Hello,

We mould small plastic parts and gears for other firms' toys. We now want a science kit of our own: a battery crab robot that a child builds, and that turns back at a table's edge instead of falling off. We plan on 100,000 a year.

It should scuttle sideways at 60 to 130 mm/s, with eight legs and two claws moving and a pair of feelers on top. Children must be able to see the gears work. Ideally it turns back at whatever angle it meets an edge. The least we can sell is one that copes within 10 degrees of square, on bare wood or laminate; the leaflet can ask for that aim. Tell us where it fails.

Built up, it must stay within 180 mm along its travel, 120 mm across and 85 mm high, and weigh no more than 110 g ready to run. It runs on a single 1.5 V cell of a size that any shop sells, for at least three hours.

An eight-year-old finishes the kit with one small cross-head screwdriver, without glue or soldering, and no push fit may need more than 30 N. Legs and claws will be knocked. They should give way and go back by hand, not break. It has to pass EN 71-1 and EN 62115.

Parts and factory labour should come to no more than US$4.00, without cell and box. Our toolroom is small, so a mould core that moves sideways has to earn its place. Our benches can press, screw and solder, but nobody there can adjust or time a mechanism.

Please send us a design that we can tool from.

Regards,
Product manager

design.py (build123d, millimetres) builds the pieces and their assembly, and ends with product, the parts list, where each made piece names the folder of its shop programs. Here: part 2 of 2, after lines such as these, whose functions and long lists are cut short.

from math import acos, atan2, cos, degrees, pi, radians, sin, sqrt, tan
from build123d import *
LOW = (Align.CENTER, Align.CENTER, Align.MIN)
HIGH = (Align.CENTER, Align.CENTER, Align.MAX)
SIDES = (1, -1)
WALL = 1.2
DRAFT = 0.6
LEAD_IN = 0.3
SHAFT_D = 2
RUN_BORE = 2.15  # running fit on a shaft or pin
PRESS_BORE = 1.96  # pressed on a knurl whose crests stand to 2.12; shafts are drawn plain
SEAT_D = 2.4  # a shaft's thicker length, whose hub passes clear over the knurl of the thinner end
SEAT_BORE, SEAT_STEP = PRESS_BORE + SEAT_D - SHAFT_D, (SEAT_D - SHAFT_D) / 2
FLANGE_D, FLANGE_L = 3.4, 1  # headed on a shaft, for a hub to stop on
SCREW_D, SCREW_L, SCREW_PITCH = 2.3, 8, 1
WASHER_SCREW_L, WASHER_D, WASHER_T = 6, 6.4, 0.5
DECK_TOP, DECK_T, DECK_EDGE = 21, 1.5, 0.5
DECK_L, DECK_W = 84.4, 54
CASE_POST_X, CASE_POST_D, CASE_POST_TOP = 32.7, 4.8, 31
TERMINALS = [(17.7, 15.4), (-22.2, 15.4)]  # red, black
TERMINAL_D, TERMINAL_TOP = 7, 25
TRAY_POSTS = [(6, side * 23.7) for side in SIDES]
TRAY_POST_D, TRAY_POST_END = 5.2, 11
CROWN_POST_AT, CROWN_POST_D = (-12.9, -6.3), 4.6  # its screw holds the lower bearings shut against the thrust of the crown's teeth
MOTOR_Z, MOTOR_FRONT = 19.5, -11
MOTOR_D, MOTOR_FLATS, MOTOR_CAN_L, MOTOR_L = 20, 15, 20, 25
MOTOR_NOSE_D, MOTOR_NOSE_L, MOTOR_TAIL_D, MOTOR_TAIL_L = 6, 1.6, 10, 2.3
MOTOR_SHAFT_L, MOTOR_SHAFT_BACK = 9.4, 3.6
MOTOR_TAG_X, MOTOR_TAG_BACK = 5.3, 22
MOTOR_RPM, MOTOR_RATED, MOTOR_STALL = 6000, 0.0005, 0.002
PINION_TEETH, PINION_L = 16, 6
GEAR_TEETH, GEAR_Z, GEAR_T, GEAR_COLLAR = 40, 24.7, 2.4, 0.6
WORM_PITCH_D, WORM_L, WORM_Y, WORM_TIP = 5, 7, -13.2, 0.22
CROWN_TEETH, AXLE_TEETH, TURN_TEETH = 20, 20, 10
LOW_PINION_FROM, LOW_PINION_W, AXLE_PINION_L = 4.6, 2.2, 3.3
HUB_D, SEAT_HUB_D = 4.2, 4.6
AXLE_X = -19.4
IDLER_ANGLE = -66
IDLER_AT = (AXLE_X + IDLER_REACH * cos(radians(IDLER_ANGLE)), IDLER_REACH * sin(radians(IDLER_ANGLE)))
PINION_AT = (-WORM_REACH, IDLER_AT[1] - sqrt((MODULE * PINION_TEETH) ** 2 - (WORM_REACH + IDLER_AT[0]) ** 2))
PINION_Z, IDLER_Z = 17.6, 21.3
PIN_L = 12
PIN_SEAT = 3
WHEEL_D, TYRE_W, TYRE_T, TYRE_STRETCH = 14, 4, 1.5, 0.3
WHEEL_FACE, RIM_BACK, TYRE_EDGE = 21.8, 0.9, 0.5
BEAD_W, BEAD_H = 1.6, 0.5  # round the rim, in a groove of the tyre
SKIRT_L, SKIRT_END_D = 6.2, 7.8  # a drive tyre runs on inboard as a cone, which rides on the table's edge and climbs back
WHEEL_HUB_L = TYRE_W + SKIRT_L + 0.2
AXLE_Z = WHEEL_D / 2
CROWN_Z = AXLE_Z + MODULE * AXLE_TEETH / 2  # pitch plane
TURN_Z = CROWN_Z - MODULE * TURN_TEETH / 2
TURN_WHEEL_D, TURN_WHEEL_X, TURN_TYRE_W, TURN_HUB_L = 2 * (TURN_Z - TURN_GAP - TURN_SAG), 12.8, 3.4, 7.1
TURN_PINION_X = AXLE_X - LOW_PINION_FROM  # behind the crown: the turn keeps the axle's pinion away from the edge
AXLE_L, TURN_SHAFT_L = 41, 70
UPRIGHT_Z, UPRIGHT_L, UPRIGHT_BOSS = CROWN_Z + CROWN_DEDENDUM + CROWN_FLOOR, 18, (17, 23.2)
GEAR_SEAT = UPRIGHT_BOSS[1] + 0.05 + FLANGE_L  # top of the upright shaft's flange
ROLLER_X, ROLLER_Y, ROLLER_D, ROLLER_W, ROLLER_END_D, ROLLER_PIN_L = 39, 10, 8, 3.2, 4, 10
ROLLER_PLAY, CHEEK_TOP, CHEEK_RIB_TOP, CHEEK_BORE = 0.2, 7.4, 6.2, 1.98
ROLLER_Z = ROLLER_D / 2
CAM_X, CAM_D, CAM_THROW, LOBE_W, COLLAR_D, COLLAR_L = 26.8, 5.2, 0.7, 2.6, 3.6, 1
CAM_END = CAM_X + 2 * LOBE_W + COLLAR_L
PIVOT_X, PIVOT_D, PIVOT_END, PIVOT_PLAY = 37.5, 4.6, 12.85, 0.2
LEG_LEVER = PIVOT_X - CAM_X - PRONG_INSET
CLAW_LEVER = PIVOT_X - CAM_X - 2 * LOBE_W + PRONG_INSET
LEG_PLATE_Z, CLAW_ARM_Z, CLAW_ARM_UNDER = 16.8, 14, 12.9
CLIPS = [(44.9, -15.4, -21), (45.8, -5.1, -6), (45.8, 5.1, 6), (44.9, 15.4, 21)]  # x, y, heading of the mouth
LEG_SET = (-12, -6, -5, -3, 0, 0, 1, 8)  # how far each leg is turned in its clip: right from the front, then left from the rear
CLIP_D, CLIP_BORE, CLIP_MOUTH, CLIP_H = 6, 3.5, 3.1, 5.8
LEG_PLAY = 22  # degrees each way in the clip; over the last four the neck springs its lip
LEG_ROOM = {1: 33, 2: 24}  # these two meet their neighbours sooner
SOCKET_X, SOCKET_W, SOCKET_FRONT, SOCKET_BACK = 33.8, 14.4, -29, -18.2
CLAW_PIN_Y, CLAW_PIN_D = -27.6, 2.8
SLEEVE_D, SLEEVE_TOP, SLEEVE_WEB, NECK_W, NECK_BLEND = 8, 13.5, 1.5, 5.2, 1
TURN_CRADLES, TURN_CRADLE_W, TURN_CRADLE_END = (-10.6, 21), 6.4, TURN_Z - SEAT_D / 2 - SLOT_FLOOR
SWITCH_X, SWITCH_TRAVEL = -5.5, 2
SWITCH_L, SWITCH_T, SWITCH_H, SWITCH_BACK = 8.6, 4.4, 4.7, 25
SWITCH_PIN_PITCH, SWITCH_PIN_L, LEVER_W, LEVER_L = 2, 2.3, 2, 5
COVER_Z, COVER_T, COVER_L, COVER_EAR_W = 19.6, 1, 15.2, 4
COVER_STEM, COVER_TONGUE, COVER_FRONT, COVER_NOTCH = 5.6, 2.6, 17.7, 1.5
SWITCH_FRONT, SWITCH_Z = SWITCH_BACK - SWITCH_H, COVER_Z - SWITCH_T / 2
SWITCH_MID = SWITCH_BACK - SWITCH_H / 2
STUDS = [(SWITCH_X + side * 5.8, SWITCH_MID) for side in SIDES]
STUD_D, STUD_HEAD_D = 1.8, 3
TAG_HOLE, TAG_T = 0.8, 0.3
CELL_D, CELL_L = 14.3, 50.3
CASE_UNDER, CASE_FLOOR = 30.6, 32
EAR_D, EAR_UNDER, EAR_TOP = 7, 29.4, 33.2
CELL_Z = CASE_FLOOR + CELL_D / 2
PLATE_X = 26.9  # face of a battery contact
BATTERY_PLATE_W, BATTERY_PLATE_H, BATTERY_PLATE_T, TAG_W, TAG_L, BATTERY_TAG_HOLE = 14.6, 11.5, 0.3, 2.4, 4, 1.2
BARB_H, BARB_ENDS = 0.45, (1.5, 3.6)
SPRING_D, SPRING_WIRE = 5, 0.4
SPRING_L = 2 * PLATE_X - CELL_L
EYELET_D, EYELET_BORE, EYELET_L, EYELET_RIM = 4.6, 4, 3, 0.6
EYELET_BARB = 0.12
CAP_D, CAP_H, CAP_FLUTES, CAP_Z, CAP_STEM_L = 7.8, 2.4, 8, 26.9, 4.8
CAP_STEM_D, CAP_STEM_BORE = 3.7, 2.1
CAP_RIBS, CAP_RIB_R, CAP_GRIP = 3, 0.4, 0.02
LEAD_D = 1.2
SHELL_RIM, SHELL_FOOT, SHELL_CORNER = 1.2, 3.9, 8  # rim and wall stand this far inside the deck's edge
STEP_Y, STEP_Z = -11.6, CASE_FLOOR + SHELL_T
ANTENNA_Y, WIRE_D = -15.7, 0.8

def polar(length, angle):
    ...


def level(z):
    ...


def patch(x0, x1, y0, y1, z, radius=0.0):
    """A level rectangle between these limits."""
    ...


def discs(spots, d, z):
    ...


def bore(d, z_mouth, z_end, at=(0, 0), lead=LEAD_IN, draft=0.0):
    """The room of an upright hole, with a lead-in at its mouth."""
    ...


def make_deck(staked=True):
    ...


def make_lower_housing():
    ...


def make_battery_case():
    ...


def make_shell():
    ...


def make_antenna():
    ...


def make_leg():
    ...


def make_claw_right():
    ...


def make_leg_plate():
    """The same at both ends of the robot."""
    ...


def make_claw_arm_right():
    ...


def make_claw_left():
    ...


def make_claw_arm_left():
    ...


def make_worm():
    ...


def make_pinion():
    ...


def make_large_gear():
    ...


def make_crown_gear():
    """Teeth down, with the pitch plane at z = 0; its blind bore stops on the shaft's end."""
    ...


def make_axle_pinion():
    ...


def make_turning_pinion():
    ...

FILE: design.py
def make_cam():
    """Two opposed lobes: legs and claw swing against each other."""
    with BuildPart() as cam:
        for k, side in enumerate(SIDES):
            extrude(discs([(side * CAM_THROW, 0)], CAM_D, k * LOBE_W), LOBE_W)
        extrude(discs([(0, 0)], COLLAR_D, 2 * LOBE_W), COLLAR_L)
        add(bore(PRESS_BORE, 0, CAM_END - CAM_X, lead=SEAT_STEP), mode=Mode.SUBTRACT)
    return cam.part


def bead(radius, width):
    """The section of the bead in the middle of a tyre's seat."""
    return [(radius + rise, width / 2 + side * half) for rise, half, side in ((0, BEAD_W / 2, -1), (BEAD_H, BEAD_W / 4, -1), (BEAD_H, BEAD_W / 4, 1), (0, BEAD_W / 2, 1))]


def wheel_centre(d, width, length, boss_d, hole):
    """A dished wheel centre: face at z = 0, a bead that keeps the tyre on, a boss for the shaft."""
    seat, back = d / 2 - TYRE_T, width + RIM_BACK
    with BuildPart() as hub:
        with BuildSketch(Plane.XZ):
            Polygon((0, 0), (seat - LEAD_IN, 0), (seat, LEAD_IN), *bead(seat, width), (seat, back - LEAD_IN), (seat - LEAD_IN, back), (seat - 1.1, back),
                    (seat - 1.2, WALL), (boss_d / 2 + 0.1, WALL), (boss_d / 2, length), (0, length), align=None)
        revolve(axis=Axis.Z)
        add(hole, mode=Mode.SUBTRACT)
    return hub.part


def tyre(d, width, skirt=()):
    """As moulded; skirt: the corners of a cone that runs on from the tread."""
    inside = (d - TYRE_STRETCH) / 2 - TYRE_T
    with BuildPart() as ring:
        with BuildSketch(Plane.XZ) as section:
            Polygon((d / 2, 0), (d / 2, width), *skirt, (inside, width + RIM_BACK * bool(skirt)), *reversed(bead(inside, width)), (inside, 0), align=None)
            fillet(section.vertices().group_by(Axis.X)[-1], TYRE_EDGE)
        revolve(axis=Axis.Z)
    return ring.part


def make_wheel_hub():
    return wheel_centre(WHEEL_D, TYRE_W, WHEEL_HUB_L, HUB_D, bore(PRESS_BORE, WHEEL_HUB_L, WHEEL_FACE - AXLE_L / 2))


def make_tyre():
    end, boss = TYRE_W + SKIRT_L, HUB_D / 2 + 0.1
    return tyre(WHEEL_D, TYRE_W, [(SKIRT_END_D / 2, end), (boss, end), (boss, end - 0.6)])


def make_turning_hub():
    return wheel_centre(TURN_WHEEL_D, TURN_TYRE_W, TURN_HUB_L, SEAT_HUB_D, bore(SEAT_BORE, 0, TURN_HUB_L))


def make_turning_tyre():
    return tyre(TURN_WHEEL_D, TURN_TYRE_W)


def make_roller():
    """Hard and domed: two, back to back, skid sideways in a turn and ride back up over the table's edge."""
    r = ROLLER_D / 2
    with BuildPart() as roller:
        with BuildSketch(Plane.XZ):
            with BuildLine():
                Polyline((ROLLER_END_D / 2, ROLLER_W), (0, ROLLER_W), (0, 0), (r - LEAD_IN, 0), (r, LEAD_IN))
                TangentArc((r, LEAD_IN), (ROLLER_END_D / 2, ROLLER_W), tangent=(0, 1))
            make_face()
        revolve(axis=Axis.Z)
        add(bore(RUN_BORE, ROLLER_W, 0), mode=Mode.SUBTRACT)
    return roller.part


def shaft_profile(length, *middle, point=LEAD_IN):
    """Corners (r, z) of a shaft with pointed ends, round these corners of its middle."""
    r = SHAFT_D / 2
    return [(0, 0), (r - point, 0), (r, point), *middle, (r, length - point), (r - point, length), (0, length)]


def flange(face, before, after):
    """The corners of a flange that ends at face, between these two diameters."""
    return [(before / 2, face - FLANGE_L), (FLANGE_D / 2, face - FLANGE_L), (FLANGE_D / 2, face), (after / 2, face)]


def axle_profile():
    """A flange and a thicker seat for the pinion; the wheels stop on the ends."""
    seat = AXLE_L / 2 + LOW_PINION_FROM
    return shaft_profile(AXLE_L, *flange(seat, SHAFT_D, SEAT_D), (SEAT_D / 2, seat + AXLE_PINION_L), (SHAFT_D / 2, seat + AXLE_PINION_L + 2 * SEAT_STEP))


def turning_profile():
    """Thicker between two cones, which seat in the lead-ins of the pinion and the right cam; a flange for the wheel."""
    left, wheel, right = (TURN_SHAFT_L / 2 + x for x in (TURN_PINION_X, TURN_WHEEL_X, CAM_X))
    return shaft_profile(TURN_SHAFT_L, (SHAFT_D / 2, left - SEAT_STEP), (SEAT_D / 2, left), *flange(wheel, SEAT_D, SEAT_D), (SEAT_D / 2, right), (SHAFT_D / 2, right + SEAT_STEP))


def upright_profile():
    """The large gear stops on the flange, and the flange runs on the deck's boss."""
    return shaft_profile(UPRIGHT_L, *flange(GEAR_SEAT - UPRIGHT_Z, SHAFT_D, SHAFT_D))


def shaft(profile):
    with BuildPart() as rod:
        with BuildSketch(Plane.XZ):
            Polygon(*profile, align=None)
        revolve(axis=Axis.Z)
    return rod.part


def make_drive_axle():
    return shaft(axle_profile())


def make_turning_shaft():
    return shaft(turning_profile())


def make_upright_shaft():
    return shaft(upright_profile())


def make_pinion_pin():
    return shaft(shaft_profile(PIN_L, point=0.2))


def make_roller_pin():
    return shaft(shaft_profile(ROLLER_PIN_L))


def switch_slide(grow, travel):
    """The slide in the switch's frame and its knob, about the middle of the knob's root."""
    with BuildPart() as slide:
        with Locations((0, -1.3)):
            Box(LEVER_W + 3.4 + travel, 1.8 + grow, LEVER_W + 1 + grow)
        with Locations((0, -1)):
            Box(LEVER_W + travel, LEVER_L + 1, LEVER_W + grow, align=(Align.CENTER, Align.MIN, Align.CENTER))
    return slide.part


def make_switch_body():
    """With its three solder pins; contacts and detent are inside."""
    with BuildPart() as body:
        Box(SWITCH_L, SWITCH_H, SWITCH_T, align=(Align.CENTER, Align.MAX, Align.CENTER))
        with Locations(*((k * SWITCH_PIN_PITCH, -SWITCH_H) for k in (-1, 0, 1))):
            Box(0.7, SWITCH_PIN_L, TAG_T, align=(Align.CENTER, Align.MAX, Align.CENTER))
        add(switch_slide(0.1, SWITCH_TRAVEL), mode=Mode.SUBTRACT)
    return body.part


def make_switch_knob():
    with BuildPart() as knob:
        add(switch_slide(0, 0))
        with Locations(Location((0, LEVER_L), (0, 0, 45))):
            Box(0.7, 0.7, LEVER_W, mode=Mode.SUBTRACT)
    return knob.part


def make_switch_cover():
    """Holds the switch in its pocket; the leads come up through the two notches of its stem."""
    with BuildPart() as cover:
        extrude(patch(-COVER_L / 2, COVER_L / 2, SWITCH_MID - COVER_EAR_W / 2, SWITCH_MID + COVER_EAR_W / 2, COVER_Z, 0.5), COVER_T)
        for width, front, back in ((SWITCH_L, SWITCH_FRONT, SWITCH_BACK), (COVER_STEM, COVER_FRONT + COVER_NOTCH, SWITCH_MID), (COVER_TONGUE, COVER_FRONT, SWITCH_MID)):
            extrude(patch(-width / 2, width / 2, front, back, COVER_Z, 0.3), COVER_T)
        extrude(discs([(x - SWITCH_X, y) for x, y in STUDS], STUD_D + 0.1, COVER_Z), COVER_T, mode=Mode.SUBTRACT)
    return cover.part


def battery_contact_corners():
    """Round the plate from its tag: (x, y, corner radius). A barb on each edge bites into the case's wall."""
    edge, r = BATTERY_PLATE_W / 2, BATTERY_PLATE_T
    half = [(TAG_W / 2, -TAG_L, r), (TAG_W / 2, 0, r), (edge, 0, r), (edge, BARB_ENDS[0], r), (edge + BARB_H, BARB_ENDS[1], r / 2), (edge, BARB_ENDS[1] + r, r / 2), (edge, BATTERY_PLATE_H, r)]
    return half + [(-x, y, radius) for x, y, radius in reversed(half)]


def make_battery_contact():
    """Flat, with the solder tag toward -y."""
    corners = battery_contact_corners()
    with BuildPart() as contact:
        with BuildSketch() as outline:
            Polygon(*((x, y) for x, y, _ in corners), align=None)
            for x, y, radius in corners:
                fillet(outline.vertices().sort_by_distance((x, y))[0], radius)
            with Locations((0, TAG_W / 2 - TAG_L)):
                Circle(BATTERY_TAG_HOLE / 2, mode=Mode.SUBTRACT)
        extrude(amount=BATTERY_PLATE_T)
    return contact.part


def make_battery_spring():
    """The room that the coil takes as fitted."""
    with BuildPart() as spring:
        Cylinder(SPRING_D / 2, SPRING_L, align=LOW)
        Cylinder(SPRING_D / 2 - SPRING_WIRE, SPRING_L, align=LOW, mode=Mode.SUBTRACT)
    return spring.part


def make_terminal_cap():
    with BuildPart() as cap:
        with BuildSketch():
            Circle(CAP_D / 2)
            with PolarLocations(CAP_D / 2 + 1.1, CAP_FLUTES, start_angle=180 / CAP_FLUTES):
                Circle(1.7, mode=Mode.SUBTRACT)
        extrude(amount=CAP_H)
        with BuildSketch(Plane.XZ):
            with BuildLine():
                Polyline((CAP_D / 2 - 0.8, CAP_H), (0, CAP_H), (0, CAP_H + 0.7))
                TangentArc((0, CAP_H + 0.7), (CAP_D / 2 - 0.8, CAP_H), tangent=(1, 0))
            make_face()
        revolve(axis=Axis.Z)
        # The hollow stem leaves 0.15 round it in the eyelet, and squeezes the leads' bare ends there; three slim ribs keep it in
        Cylinder(CAP_STEM_D / 2, CAP_STEM_L, align=HIGH)
        chamfer(cap.edges().group_by(Axis.Z)[0], LEAD_IN)
        rib_end = CAP_STEM_L - 1.2
        with PolarLocations(EYELET_BORE / 2 + CAP_GRIP - CAP_RIB_R, CAP_RIBS, start_angle=90):
            Cylinder(CAP_RIB_R, rib_end, align=HIGH)
            with Locations((0, 0, -rib_end)):
                Cone(CAP_RIB_R / 2, CAP_RIB_R, 0.7, align=HIGH)
        extrude(discs([(0, 0)], CAP_STEM_BORE, -CAP_STEM_L), CAP_STEM_L + CAP_H - 0.8, taper=DRAFT, mode=Mode.SUBTRACT)
    return cap.part


def make_eyelet():
    with BuildPart() as eyelet:
        with BuildSketch(Plane.XZ) as section:
            Polygon((EYELET_BORE / 2, -EYELET_L), (EYELET_D / 2 - 0.1, -EYELET_L), (EYELET_D / 2 + EYELET_BARB, 1 - EYELET_L), (EYELET_D / 2, 1 - EYELET_L),
                    (EYELET_D / 2, 0), (TERMINAL_D / 2, 0), (TERMINAL_D / 2, EYELET_RIM), (EYELET_BORE / 2, EYELET_RIM), align=None)
            fillet(section.vertices().group_by(Axis.Y)[-1], EYELET_RIM - 0.1)
        revolve(axis=Axis.Z)
    return eyelet.part


def motor_section(z):
    with BuildSketch(level(z)) as section:
        Circle(MOTOR_D / 2)
        Rectangle(MOTOR_D + 1, MOTOR_FLATS, mode=Mode.INTERSECT)
    return section.sketch


def make_motor_can():
    """Shaft along +z from the front face."""
    with BuildPart() as can:
        extrude(motor_section(0), -MOTOR_CAN_L)
        fillet(can.edges().group_by(Axis.Z)[-1], 1.8)
        Cylinder(MOTOR_NOSE_D / 2, MOTOR_NOSE_L, align=LOW)
        Cylinder(SHAFT_D / 2 + 0.03, 2 * MOTOR_L, mode=Mode.SUBTRACT)
    return can.part


def make_motor_end_cap():
    with BuildPart() as cap:
        extrude(motor_section(-MOTOR_CAN_L), MOTOR_CAN_L - MOTOR_L)
        fillet(cap.edges().group_by(Axis.Z)[0], 1.5)
        extrude(discs([(0, 0)], MOTOR_TAIL_D, -MOTOR_L), -MOTOR_TAIL_L)
        with Locations((0, MOTOR_FLATS / 2, -MOTOR_TAG_BACK)):
            Box(7, 1.2, 3, align=(Align.CENTER, Align.MIN, Align.CENTER))
        Cylinder(SHAFT_D / 2 + 0.03, 3 * MOTOR_L, mode=Mode.SUBTRACT)
    return cap.part


def make_motor_tag():
    with BuildPart() as tag:
        Box(3.6, 2, TAG_T, align=LOW)
        Cylinder(TAG_HOLE / 2, 1, mode=Mode.SUBTRACT)
    return tag.part


def make_motor_rotor():
    with BuildPart() as rotor:
        extrude(discs([(0, 0)], SHAFT_D, MOTOR_SHAFT_L), -MOTOR_SHAFT_L - MOTOR_L - MOTOR_SHAFT_BACK)
        chamfer(rotor.edges().filter_by(GeomType.CIRCLE), 0.2)
    return rotor.part


def make_cell():
    with BuildPart() as cell:
        Cylinder(CELL_D / 2, CELL_L - 1.2, align=LOW)
        chamfer(cell.edges().filter_by(GeomType.CIRCLE), 0.4)
        Cylinder(2.55, CELL_L, align=LOW)
    return cell.part


def tapping_screw(length, head_d, head_h, washer_d=0.0):
    with BuildPart() as screw:
        Cylinder(head_d / 2, head_h, align=LOW)
        fillet(screw.edges().group_by(Axis.Z)[-1], 0.8)
        if washer_d:
            Cylinder(washer_d / 2, WASHER_T, align=LOW)
        with BuildSketch(Plane.XZ):
            Polygon((0, 0), (0, -length), (0.25, -length), (SCREW_D / 2, 0.8 * SCREW_D - length), (SCREW_D / 2, 0), align=None)
        revolve(axis=Axis.Z)
        with Locations((0, 0, head_h)):
            Box(2.4, 0.6, 1, align=HIGH, mode=Mode.SUBTRACT)
            Box(0.6, 2.4, 1, align=HIGH, mode=Mode.SUBTRACT)
    return screw.part


def make_screw():
    return tapping_screw(SCREW_L, 4.4, 1.9)


def make_washer_screw():
    return tapping_screw(WASHER_SCREW_L, 4.4, 1.7, WASHER_D)


def meshed(phase, teeth, toward, mate_teeth):
    """The angle at which a mate that lies toward this heading puts a gap against the gear's tooth."""
    return toward + 180 + 180 / mate_teeth + (toward - phase) * teeth / mate_teeth


def along(origin, z_dir, x_dir):
    return Location(Plane(origin, x_dir, z_dir))


if __name__ == "__main__":
    X, Y, Z = Vector(1, 0, 0), Vector(0, 1, 0), Vector(0, 0, 1)
    idler_phase = meshed(0, PINION_TEETH, degrees(atan2(IDLER_AT[1] - PINION_AT[1], IDLER_AT[0] - PINION_AT[0])), PINION_TEETH)
    gear_phase = meshed(idler_phase, PINION_TEETH, IDLER_ANGLE + 180, GEAR_TEETH)
    motor = along((0, MOTOR_FRONT, MOTOR_Z), -Y, X)
    wheels = [along((AXLE_X, side * WHEEL_FACE, AXLE_Z), Y * -side, X) for side in SIDES]
    turning_wheel = along((TURN_WHEEL_X, 0, TURN_Z), X, Z)
    lever_x = SWITCH_X - SWITCH_TRAVEL / 2  # on
    hips = [Rot(0, 0, 180 * (k // 4)) * Pos(x, y, LEG_PLATE_Z + CLIP_H / 2) * Rot(0, 0, angle + LEG_SET[k]) for k, (x, y, angle) in enumerate(2 * CLIPS)]
    leg, pinion, pinion_pin, cam, hub, wheel_tyre, roller = make_leg(), make_pinion(), make_pinion_pin(), make_cam(), make_wheel_hub(), make_tyre(), make_roller()
    screw, washer_screw, eyelet, cap, tag, battery_contact = make_screw(), make_washer_screw(), make_eyelet(), make_terminal_cap(), make_motor_tag(), make_battery_contact()
    leg_plate = make_leg_plate()

    assembly = Compound(children=[
        Location() * make_deck(),  # Deck-1
        Location() * make_lower_housing(),  # Lower housing-1
        Location() * make_battery_case(),  # Battery case-1
        Location() * make_shell(),  # Shell-1
        Pos(0, ANTENNA_Y, STEP_Z + WIRE_D / 2) * make_antenna(),  # Antenna-1
        Pos(0, ANTENNA_Y, STEP_Z + WIRE_D) * washer_screw,  # Washer screw-1
        *[along((side * PIVOT_X, 0, PIVOT_END), -Z, X) * washer_screw for side in SIDES],  # Washer screw
        *[Pos(side * CASE_POST_X, 0, EAR_TOP) * screw for side in SIDES],  # Screw
        *[along((x, y, TRAY_POST_END - SLEEVE_WEB), -Z, X) * screw for x, y in TRAY_POSTS],  # Screw
        along((*CROWN_POST_AT, TURN_CRADLE_END - SLEEVE_WEB), -Z, X) * screw,  # Screw-5
        motor * make_motor_can(),  # Motor can-1
        motor * make_motor_end_cap(),  # Motor end cap-1
        *[Pos(side * MOTOR_TAG_X, MOTOR_FRONT + MOTOR_TAG_BACK, MOTOR_Z + MOTOR_FLATS / 2) * tag for side in SIDES],  # Motor tag
        motor * make_motor_rotor(),  # Motor rotor-1
        along((0, WORM_Y, MOTOR_Z), -Y, -X) * make_worm(),  # Worm-1
        Pos(*PINION_AT, PINION_Z + 0.05) * pinion,  # Pinion-1
        Pos(*IDLER_AT, IDLER_Z + 0.05) * Rot(0, 0, idler_phase) * pinion,  # Pinion-2
        Pos(*PINION_AT, PINION_Z - PIN_SEAT) * pinion_pin,  # Pinion pin-1
        Pos(*IDLER_AT, IDLER_Z - PIN_SEAT) * pinion_pin,  # Pinion pin-2
        Pos(AXLE_X, 0, GEAR_Z) * Rot(0, 0, gear_phase) * make_large_gear(),  # Large gear-1
        Pos(AXLE_X, 0, UPRIGHT_Z) * make_upright_shaft(),  # Upright shaft-1
        Pos(AXLE_X, 0, CROWN_Z) * make_crown_gear(),  # Crown gear-1
        along((AXLE_X, -AXLE_L / 2, AXLE_Z), Y, Z) * make_drive_axle(),  # Drive axle-1
        along((AXLE_X, LOW_PINION_FROM, AXLE_Z), Y, Z) * Rot(0, 0, 180 / AXLE_TEETH) * make_axle_pinion(),  # Axle pinion-1
        *[place * hub for place in wheels],  # Wheel hub
        *[place * wheel_tyre for place in wheels],  # Tyre
        along((-TURN_SHAFT_L / 2, 0, TURN_Z), X, Z) * make_turning_shaft(),  # Turning shaft-1
        along((TURN_PINION_X, 0, TURN_Z), -X, Z) * Rot(0, 0, 180 / TURN_TEETH) * make_turning_pinion(),  # Turning pinion-1
        turning_wheel * make_turning_hub(),  # Turning hub-1
        turning_wheel * make_turning_tyre(),  # Turning tyre-1
        *[along((side * CAM_X, 0, TURN_Z), X * side, Z * side) * cam for side in SIDES],  # Cam
        *[along((ROLLER_X, ROLLER_Y + side * ROLLER_PLAY / 2, ROLLER_Z), Y * side, X) * roller for side in SIDES],  # Roller
        along((ROLLER_X, ROLLER_Y - ROLLER_PIN_L / 2, ROLLER_Z), Y, X) * make_roller_pin(),  # Roller pin-1
        *[Rot(0, 0, angle) * Pos(PIVOT_X, 0) * leg_plate for angle in (0, 180)],  # Leg plate
        Pos(PIVOT_X, 0) * make_claw_arm_right(),  # Right claw arm-1
        Pos(-PIVOT_X, 0) * make_claw_arm_left(),  # Left claw arm-1
        Pos(SOCKET_X, CLAW_PIN_Y) * make_claw_right(),  # Right claw-1
        Pos(-SOCKET_X, CLAW_PIN_Y) * make_claw_left(),  # Left claw-1
        *[hip * leg for hip in hips],  # Leg
        Pos(SWITCH_X, SWITCH_BACK, SWITCH_Z) * make_switch_body(),  # Switch body-1
        Pos(lever_x, SWITCH_BACK, SWITCH_Z) * make_switch_knob(),  # Switch knob-1
        Pos(SWITCH_X, 0) * make_switch_cover(),  # Switch cover-1
        *[along((side * PLATE_X, 0, CASE_FLOOR), X * side, Y * side) * battery_contact for side in SIDES],  # Battery contact
        along((-PLATE_X, 0, CELL_Z), X, Y) * make_battery_spring(),  # Battery spring-1
        along((PLATE_X - CELL_L, 0, CELL_Z), X, Y) * make_cell(),  # Cell-1
        *[Pos(x, y, TERMINAL_TOP) * eyelet for x, y in TERMINALS],  # Eyelet
        *[Pos(x, y, CAP_Z) * cap for x, y in TERMINALS],  # Terminal cap
    ])

    def made(folder, material, finish, **more):
        return {"folder": folder, "material": material, "finish": finish, **more}

    def hinge(name, at, axis, **more):
        return {"name": name, "type": "hinge", "on": "chassis", "moves": name, "at": list(at), "axis": list(axis), **more}

    def lead(colour, *points):
        return {"d": LEAD_D, "finish": f"{colour} plastic", "through": [["chassis", list(at), list(way)] for at, way in points]}

    def put(copies, way, travel=40):
        return {"put": copies, "from": list(way), "travel": travel}

    BLACK, GREY, WHITE = "black plastic", "#8b98a5 plastic", "white plastic"
    MOTOR = f"brushed DC motor, 130 frame, 1.5 V {MOTOR_RPM} rpm, knurled shaft"
    SWITCH = f"slide switch SPDT, SS-12D07 type, {SWITCH_TRAVEL} mm travel with a 3 N detent at both ends, {LEVER_L} mm knob, 0.5 A 50 V DC"
    leg_swing, claw_swing = (round(degrees(atan2(CAM_THROW, lever)), 1) for lever in (LEG_LEVER, CLAW_LEVER))
    reduction = GEAR_TEETH * AXLE_TEETH / CROWN_TEETH  # 40 motor turns to a wheel turn: 110 mm/s without load
    tag_y, tag_z = MOTOR_FRONT + MOTOR_TAG_BACK, MOTOR_Z + MOTOR_FLATS / 2 + TAG_T
    notch_x, notch_y, pin_z = (COVER_STEM + COVER_TONGUE) / 4, COVER_FRONT + COVER_NOTCH / 2, SWITCH_Z + TAG_T / 2
    cell_tag_x, cell_tag_z = PLATE_X + BATTERY_PLATE_T / 2, CASE_FLOOR - TAG_L + TAG_W / 2
    rim, end_z = (EYELET_BORE + TERMINAL_D) / 4, TERMINAL_TOP + EYELET_RIM + 0.3
    (red_x, terminal_y), (black_x, _) = TERMINALS
    legs = list(zip(range(1, 9), LEG_SET, 4 * ["Leg plate-1"] + 4 * ["Leg plate-2"]))

    product = {
        "name": "Edge-avoiding crab robot",
        "yearly": 100000,
        "pieces": {
            "Deck": made("deck", "ABS", BLACK, set=True),
            "Lower housing": made("lower_housing", "ABS", "clear"),
            "Battery case": made("battery_case", "ABS", "clear"),
            "Shell": made("shell", "PET", "clear"),
            "Antenna": made("antenna", "stainless steel 304", "stainless steel"),
            "Leg": made("leg", "ABS", GREY),
            "Right claw": made("claw_right", "ABS", GREY),
            "Left claw": made("claw_left", "ABS", GREY),
            "Leg plate": made("leg_plate", "ABS", GREY),
            "Right claw arm": made("claw_arm_right", "ABS", GREY),
            "Left claw arm": made("claw_arm_left", "ABS", GREY),
            "Worm": made("worm", "acetal (POM)", WHITE),
            "Pinion": made("pinion", "acetal (POM)", WHITE),
            "Large gear": made("large_gear", "acetal (POM)", WHITE),
            "Crown gear": made("crown_gear", "acetal (POM)", WHITE),
            "Axle pinion": made("axle_pinion", "acetal (POM)", WHITE),
            "Turning pinion": made("turning_pinion", "acetal (POM)", WHITE),
            "Cam": made("cam", "acetal (POM)", BLACK),
            "Roller": made("roller", "acetal (POM)", BLACK),
            "Wheel hub": made("wheel_hub", "acetal (POM)", BLACK),
            "Turning hub": made("turning_hub", "acetal (POM)", BLACK),
            "Tyre": made("tyre", "TPE", "black rubber"),
            "Turning tyre": made("turning_tyre", "TPE", "black rubber"),
            "Terminal cap": made("terminal_cap", "PP", BLACK),
            "Switch cover": made("switch_cover", "ABS", BLACK),
            "Battery contact": made("battery_contact", "steel DC01", "nickel"),
            "Battery spring": made("battery_spring", "spring steel", "nickel"),
            "Drive axle": made("drive_axle", "cold-heading steel C10C", "nickel"),
            "Turning shaft": made("turning_shaft", "cold-heading steel C10C", "nickel"),
            "Upright shaft": made("upright_shaft", "cold-heading steel C10C", "nickel"),
            "Roller pin": made("roller_pin", "cold-heading steel C10C", "nickel"),
            "Pinion pin": {"bought": f"ISO2338 {SHAFT_D}x{PIN_L}"},
            "Screw": {"bought": f"TAPPING {SCREW_D}x{SCREW_L}", "finish": "nickel"},
            "Washer screw": {"bought": f"washer-head tapping screw {SCREW_D} x {WASHER_SCREW_L}, cross recess", "material": "steel", "finish": "nickel", "grams": 0.4,
                             "threads": [{"male": True, "d": SCREW_D, "pitch": -SCREW_PITCH, "from": [0, 0, 0], "to": [0, 0, -WASHER_SCREW_L]}]},
            "Eyelet": {"bought": f"barbed press-in brass eyelet {EYELET_BORE} x {EYELET_L}, nickel-plated", "material": "brass", "finish": "nickel", "grams": 0.25},
            "Switch body": {"bought": SWITCH, "material": "steel", "finish": "nickel", "grams": 0.4},
            "Switch knob": {"bought": SWITCH, "material": "PA6", "finish": BLACK, "grams": 0.06},
            "Cell": {"bought": "CELL AA", "grams": 23},
            "Motor can": {"bought": MOTOR, "material": "steel", "finish": "zinc steel", "grams": 14.6},
            "Motor end cap": {"bought": MOTOR, "material": "PA6", "finish": "#e8dfc0 plastic", "grams": 1.4},

            "Motor tag": {"bought": MOTOR, "material": "brass", "finish": "brass", "grams": 0.02},
            "Motor rotor": {"bought": MOTOR, "material": "steel", "finish": "steel", "grams": 0.9},
        },
        "bodies": {
            "chassis": ["Deck-1"],
            "motor": ["Motor rotor-1", "Worm-1"],
            "pinion": ["Pinion-1"],
            "idler": ["Pinion-2"],
            "upright shaft": ["Upright shaft-1", "Large gear-1", "Crown gear-1"],
            "drive axle": ["Drive axle-1", "Axle pinion-1", "Wheel hub-1", "Wheel hub-2", "Tyre-1", "Tyre-2"],
            "turning shaft": ["Turning shaft-1", "Turning pinion-1", "Turning hub-1", "Turning tyre-1", "Cam-1", "Cam-2"],
            "rear roller": ["Roller-1"],
            "front roller": ["Roller-2"],
            "right legs": ["Leg plate-1"],
            "left legs": ["Leg plate-2"],
            **{f"leg {k}": [f"Leg-{k}"] for k in range(1, 9)},
            "right claw": ["Right claw arm-1", "Right claw-1"],
            "left claw": ["Left claw arm-1", "Left claw-1"],
            "switch": ["Switch knob-1"],
        },
        "joins": [
            ["Worm-1", "Motor rotor-1", "press"],
            *[[copy, "Upright shaft-1", "press"] for copy in ("Large gear-1", "Crown gear-1")],
            *[[copy, "Drive axle-1", "press"] for copy in ("Axle pinion-1", "Wheel hub-1", "Wheel hub-2")],
            *[[copy, "Turning shaft-1", "press"] for copy in ("Turning pinion-1", "Turning hub-1", "Cam-1", "Cam-2")],
            ["Roller pin-1", "Lower housing-1", "press"],
            *[[f"Tyre-{k}", f"Wheel hub-{k}", "press"] for k in (1, 2)],
            ["Turning tyre-1", "Turning hub-1", "press"],
            *[[f"Leg-{k}", plate, "snap"] for k, _, plate in legs],
            # Each claw rests level on its heels; a knock from above turns it down on its pin, and one from below unclips it
            *[[f"{side} claw-1", f"{side} claw arm-1", "snap"] for side in ("Right", "Left")],
            *[[f"Eyelet-{k}", "Deck-1", "press"] for k in (1, 2)],
            *[[f"Terminal cap-{k}", f"Eyelet-{k}", "press"] for k in (1, 2)],
            *[[f"Battery contact-{k}", "Battery case-1", "press"] for k in (1, 2)],
            ["Battery spring-1", "Battery contact-2", "solder"],
            ["Cell-1", "Battery case-1", "snap"],
            ["Deck-1", "Switch cover-1", "stake"],
        ],
        "joints": [
            hinge("motor", (0, MOTOR_FRONT, MOTOR_Z), Y),
            hinge("pinion", (*PINION_AT, PINION_Z), Z),
            hinge("idler", (*IDLER_AT, IDLER_Z), Z),
            hinge("upright shaft", (AXLE_X, 0, DECK_TOP), Z),
            hinge("drive axle", (AXLE_X, 0, AXLE_Z), Y),
            hinge("turning shaft", (TURN_WHEEL_X, 0, TURN_Z), X),
            hinge("rear roller", (ROLLER_X, ROLLER_Y + ROLLER_W / 2, ROLLER_Z), Y),
            hinge("front roller", (ROLLER_X, ROLLER_Y - ROLLER_W / 2, ROLLER_Z), Y),
            hinge("right legs", (PIVOT_X, 0, LEG_PLATE_Z), Z, range=[-leg_swing, leg_swing]),
            hinge("left legs", (-PIVOT_X, 0, LEG_PLATE_Z), Z, range=[-leg_swing, leg_swing]),
            hinge("right claw", (PIVOT_X, 0, CLAW_ARM_Z), Z, range=[-claw_swing, claw_swing]),
            hinge("left claw", (-PIVOT_X, 0, CLAW_ARM_Z), Z, range=[-claw_swing, claw_swing]),
            *[hinge(f"leg {k}", hip.position, Z, on="right legs" if hip.position.X > 0 else "left legs", range=[-LEG_PLAY - turned, LEG_ROOM.get(k, LEG_PLAY - turned)], holds_by=[f"Leg-{k}", plate])
              for hip, (k, turned, plate) in zip(hips, legs)],
            {"name": "switch", "type": "slide", "on": "chassis", "moves": "switch", "at": [lever_x, SWITCH_BACK, SWITCH_Z], "axis": [1, 0, 0], "range": [0, SWITCH_TRAVEL],
             "holds_by": ["Switch knob-1", "Switch body-1"]},
        ],
        "stops": [{"joint": "switch", "at": at, "between": ["Switch knob-1", "Switch body-1"]} for at in (0, SWITCH_TRAVEL)],
        "couples": [
            {"follows": "pinion", "drive": "motor", "ratio": -1 / PINION_TEETH, "between": ["Pinion-1", "Worm-1"]},
            {"follows": "idler", "drive": "pinion", "ratio": -1, "between": ["Pinion-2", "Pinion-1"]},
            {"follows": "upright shaft", "drive": "idler", "ratio": -PINION_TEETH / GEAR_TEETH, "between": ["Large gear-1", "Pinion-2"]},
            {"follows": "drive axle", "drive": "upright shaft", "ratio": -CROWN_TEETH / AXLE_TEETH, "between": ["Axle pinion-1", "Crown gear-1"]},
            {"follows": "turning shaft", "drive": "upright shaft", "ratio": CROWN_TEETH / TURN_TEETH, "between": ["Turning pinion-1", "Crown gear-1"]},
        ],
        "followers": [
            {"joint": "right legs", "between": ["Leg plate-1", "Cam-1"], "pushed": True},
            {"joint": "right claw", "between": ["Right claw arm-1", "Cam-1"], "pushed": True},
            {"joint": "left legs", "between": ["Leg plate-2", "Cam-2"], "pushed": True},
            {"joint": "left claw", "between": ["Left claw arm-1", "Cam-2"], "pushed": True},
        ],
        "drives": [{"joint": "motor", "by": ["Motor can-1", "Motor rotor-1"], "rated": MOTOR_RATED, "peak": MOTOR_STALL, "speed": 6 * MOTOR_RPM}],
        "rolls": {"along": [1, 0, 0], "wheels": [["drive axle", "Tyre-1"], ["drive axle", "Tyre-2"], ["rear roller", "Roller-1"], ["front roller", "Roller-2"]], "driven_by": "drive axle"},
        # One rail: the AA cell, 1.5 V, about 0.4 A running and 1.5 A stalled; the leads are 28 AWG. There is no driver, board or sensor.
        # Cell plus, red lead, right terminal, red lead, motor, black lead, switch, black lead, left terminal, black lead, spring, cell minus.
        # The switch opens this one loop, and so stops the only drive. One alkaline cell needs no fuse, and the tyres slip before the motor stalls.
        # The leads are soldered to the tags; at the terminals their bare ends go down beside the caps' stems, but are drawn only to the rims
        "cables": [
            lead("red", ((cell_tag_x, 0, cell_tag_z), Y), ((30.6, 7.6, 28.6), (0.7, 1, 0.1)), ((32.4, 12.6, 30.8), (-0.2, 1, 0.4)), ((27.6, 15.6, 30.6), (-1, 0, -0.5)), ((red_x + rim, terminal_y, end_z), -X)),
            lead("red", ((MOTOR_TAG_X, tag_y, tag_z), (0.5, 1, 0.2)), ((10.4, 15.2, 27), (1, 0.3, -0.25)), ((red_x - rim, terminal_y, end_z), X)),
            lead("black", ((-MOTOR_TAG_X, tag_y, tag_z), (-0.3, 1, 0.2)), ((-4.8, 16, 26.6), (0.4, 1, -0.7)), ((SWITCH_X + notch_x, notch_y, DECK_TOP), -Z), ((SWITCH_X, notch_y, pin_z), (-1, 0, -0.6))),
            lead("black", ((SWITCH_X - SWITCH_PIN_PITCH, notch_y, pin_z), Z), ((SWITCH_X - notch_x, notch_y, DECK_TOP), Z), ((-13, 17.4, 24.6), (-1, -0.2, 0.3)), ((black_x + rim, terminal_y, end_z), (-1, -0.2, 0))),
            lead("black", ((-cell_tag_x, 0, cell_tag_z), Y), ((-30.4, 10.4, 28), (-0.2, 1, -0.2)), ((black_x - rim, terminal_y, end_z), X)),
        ],
        "order": [
            put(["Deck-1"], Z),
            put(["Eyelet-1", "Eyelet-2"], Z),
            put(["Switch body-1", "Switch knob-1"], Z),
            put(["Switch cover-1"], Z),
            {"group": "motor", "steps": [put(["Motor can-1", "Motor end cap-1", "Motor tag-1", "Motor tag-2", "Motor rotor-1"], Z), put(["Worm-1"], -Y)]},
            put(["@motor"], Z),
            {"group": "upright", "steps": [put(["Upright shaft-1"], Z), put(["Large gear-1"], Z)]},
            put(["@upright"], Z),
            # The deck is turned over, with the upright shaft's top end on an anvil, and stays so until the lower housing is screwed on
            put(["Crown gear-1"], -Z),
            put(["Leg plate-1", "Leg plate-2"], -Z),
            put(["Right claw arm-1", "Left claw arm-1"], -Z),
            put(["Washer screw-2", "Washer screw-3"], -Z),
            {"group": "turning", "steps": [
                put(["Turning shaft-1"], Z),
                put(["Turning pinion-1"], -X),
                put(["Cam-2"], -X),
                {"group": "turning wheel", "steps": [put(["Turning hub-1"], Z), put(["Turning tyre-1"], -X)]},
                put(["@turning wheel"], X),
                put(["Cam-1"], X),
            ]},
            put(["@turning"], -Z),
            {"group": "axle", "steps": [
                put(["Drive axle-1"], Z),
                put(["Axle pinion-1"], Y),
                {"group": "rear wheel", "steps": [put(["Wheel hub-1"], Z), put(["Tyre-1"], -Y)]},
                put(["@rear wheel"], Y),
                {"group": "front wheel", "steps": [put(["Wheel hub-2"], Z), put(["Tyre-2"], Y)]},
                put(["@front wheel"], -Y),
            ]},
            put(["@axle"], -Z),
            {"group": "housing", "steps": [put(["Lower housing-1"], Z), put(["Roller-1"], X), put(["Roller-2"], X), put(["Roller pin-1"], Y)]},
            put(["@housing"], -Z),
            put(["Screw-3", "Screw-4", "Screw-5"], -Z),
            put(["Pinion pin-1", "Pinion pin-2"], Z),
            put(["Pinion-1"], Z),
            put(["Pinion-2"], Z),
            {"group": "case", "steps": [
                put(["Battery case-1"], Z),
                put(["Battery contact-1"], Z),
                {"group": "minus", "steps": [put(["Battery contact-2"], Z), put(["Battery spring-1"], X)]},
                put(["@minus"], Z),
            ]},
            put(["@case"], Z),
            put(["Screw-1", "Screw-2"], Z),
            put(["Terminal cap-1", "Terminal cap-2"], Z),
            put(["Cell-1"], Z),
            {"put": ["Shell-1"], "turn": {"at": [0, DECK_W / 2 - SHELL_RIM, DECK_TOP], "axis": [1, 0, 0], "angle": -3.5}, "path": [[0, -1.1, 0], [0, 0, 40]]},
            put(["Antenna-1"], Z, 60),
            put(["Washer screw-1"], Z, 60),
            *[put([f"Leg-{k + 1}"], polar(1, CLIPS[k % 4][2] + 180 * (k // 4)), 15) for k in range(8)],
            put(["Right claw-1", "Left claw-1"], -Y, 15),
        ],
        "show": [
            {"move": {"motor": 3 * 360 * reduction}, "seconds": 5, "steady": True},
            {"move": {"switch": SWITCH_TRAVEL}, "seconds": 0.6},
        ],
        "spec": {"grams": 88, "volts": 1.5},
    }
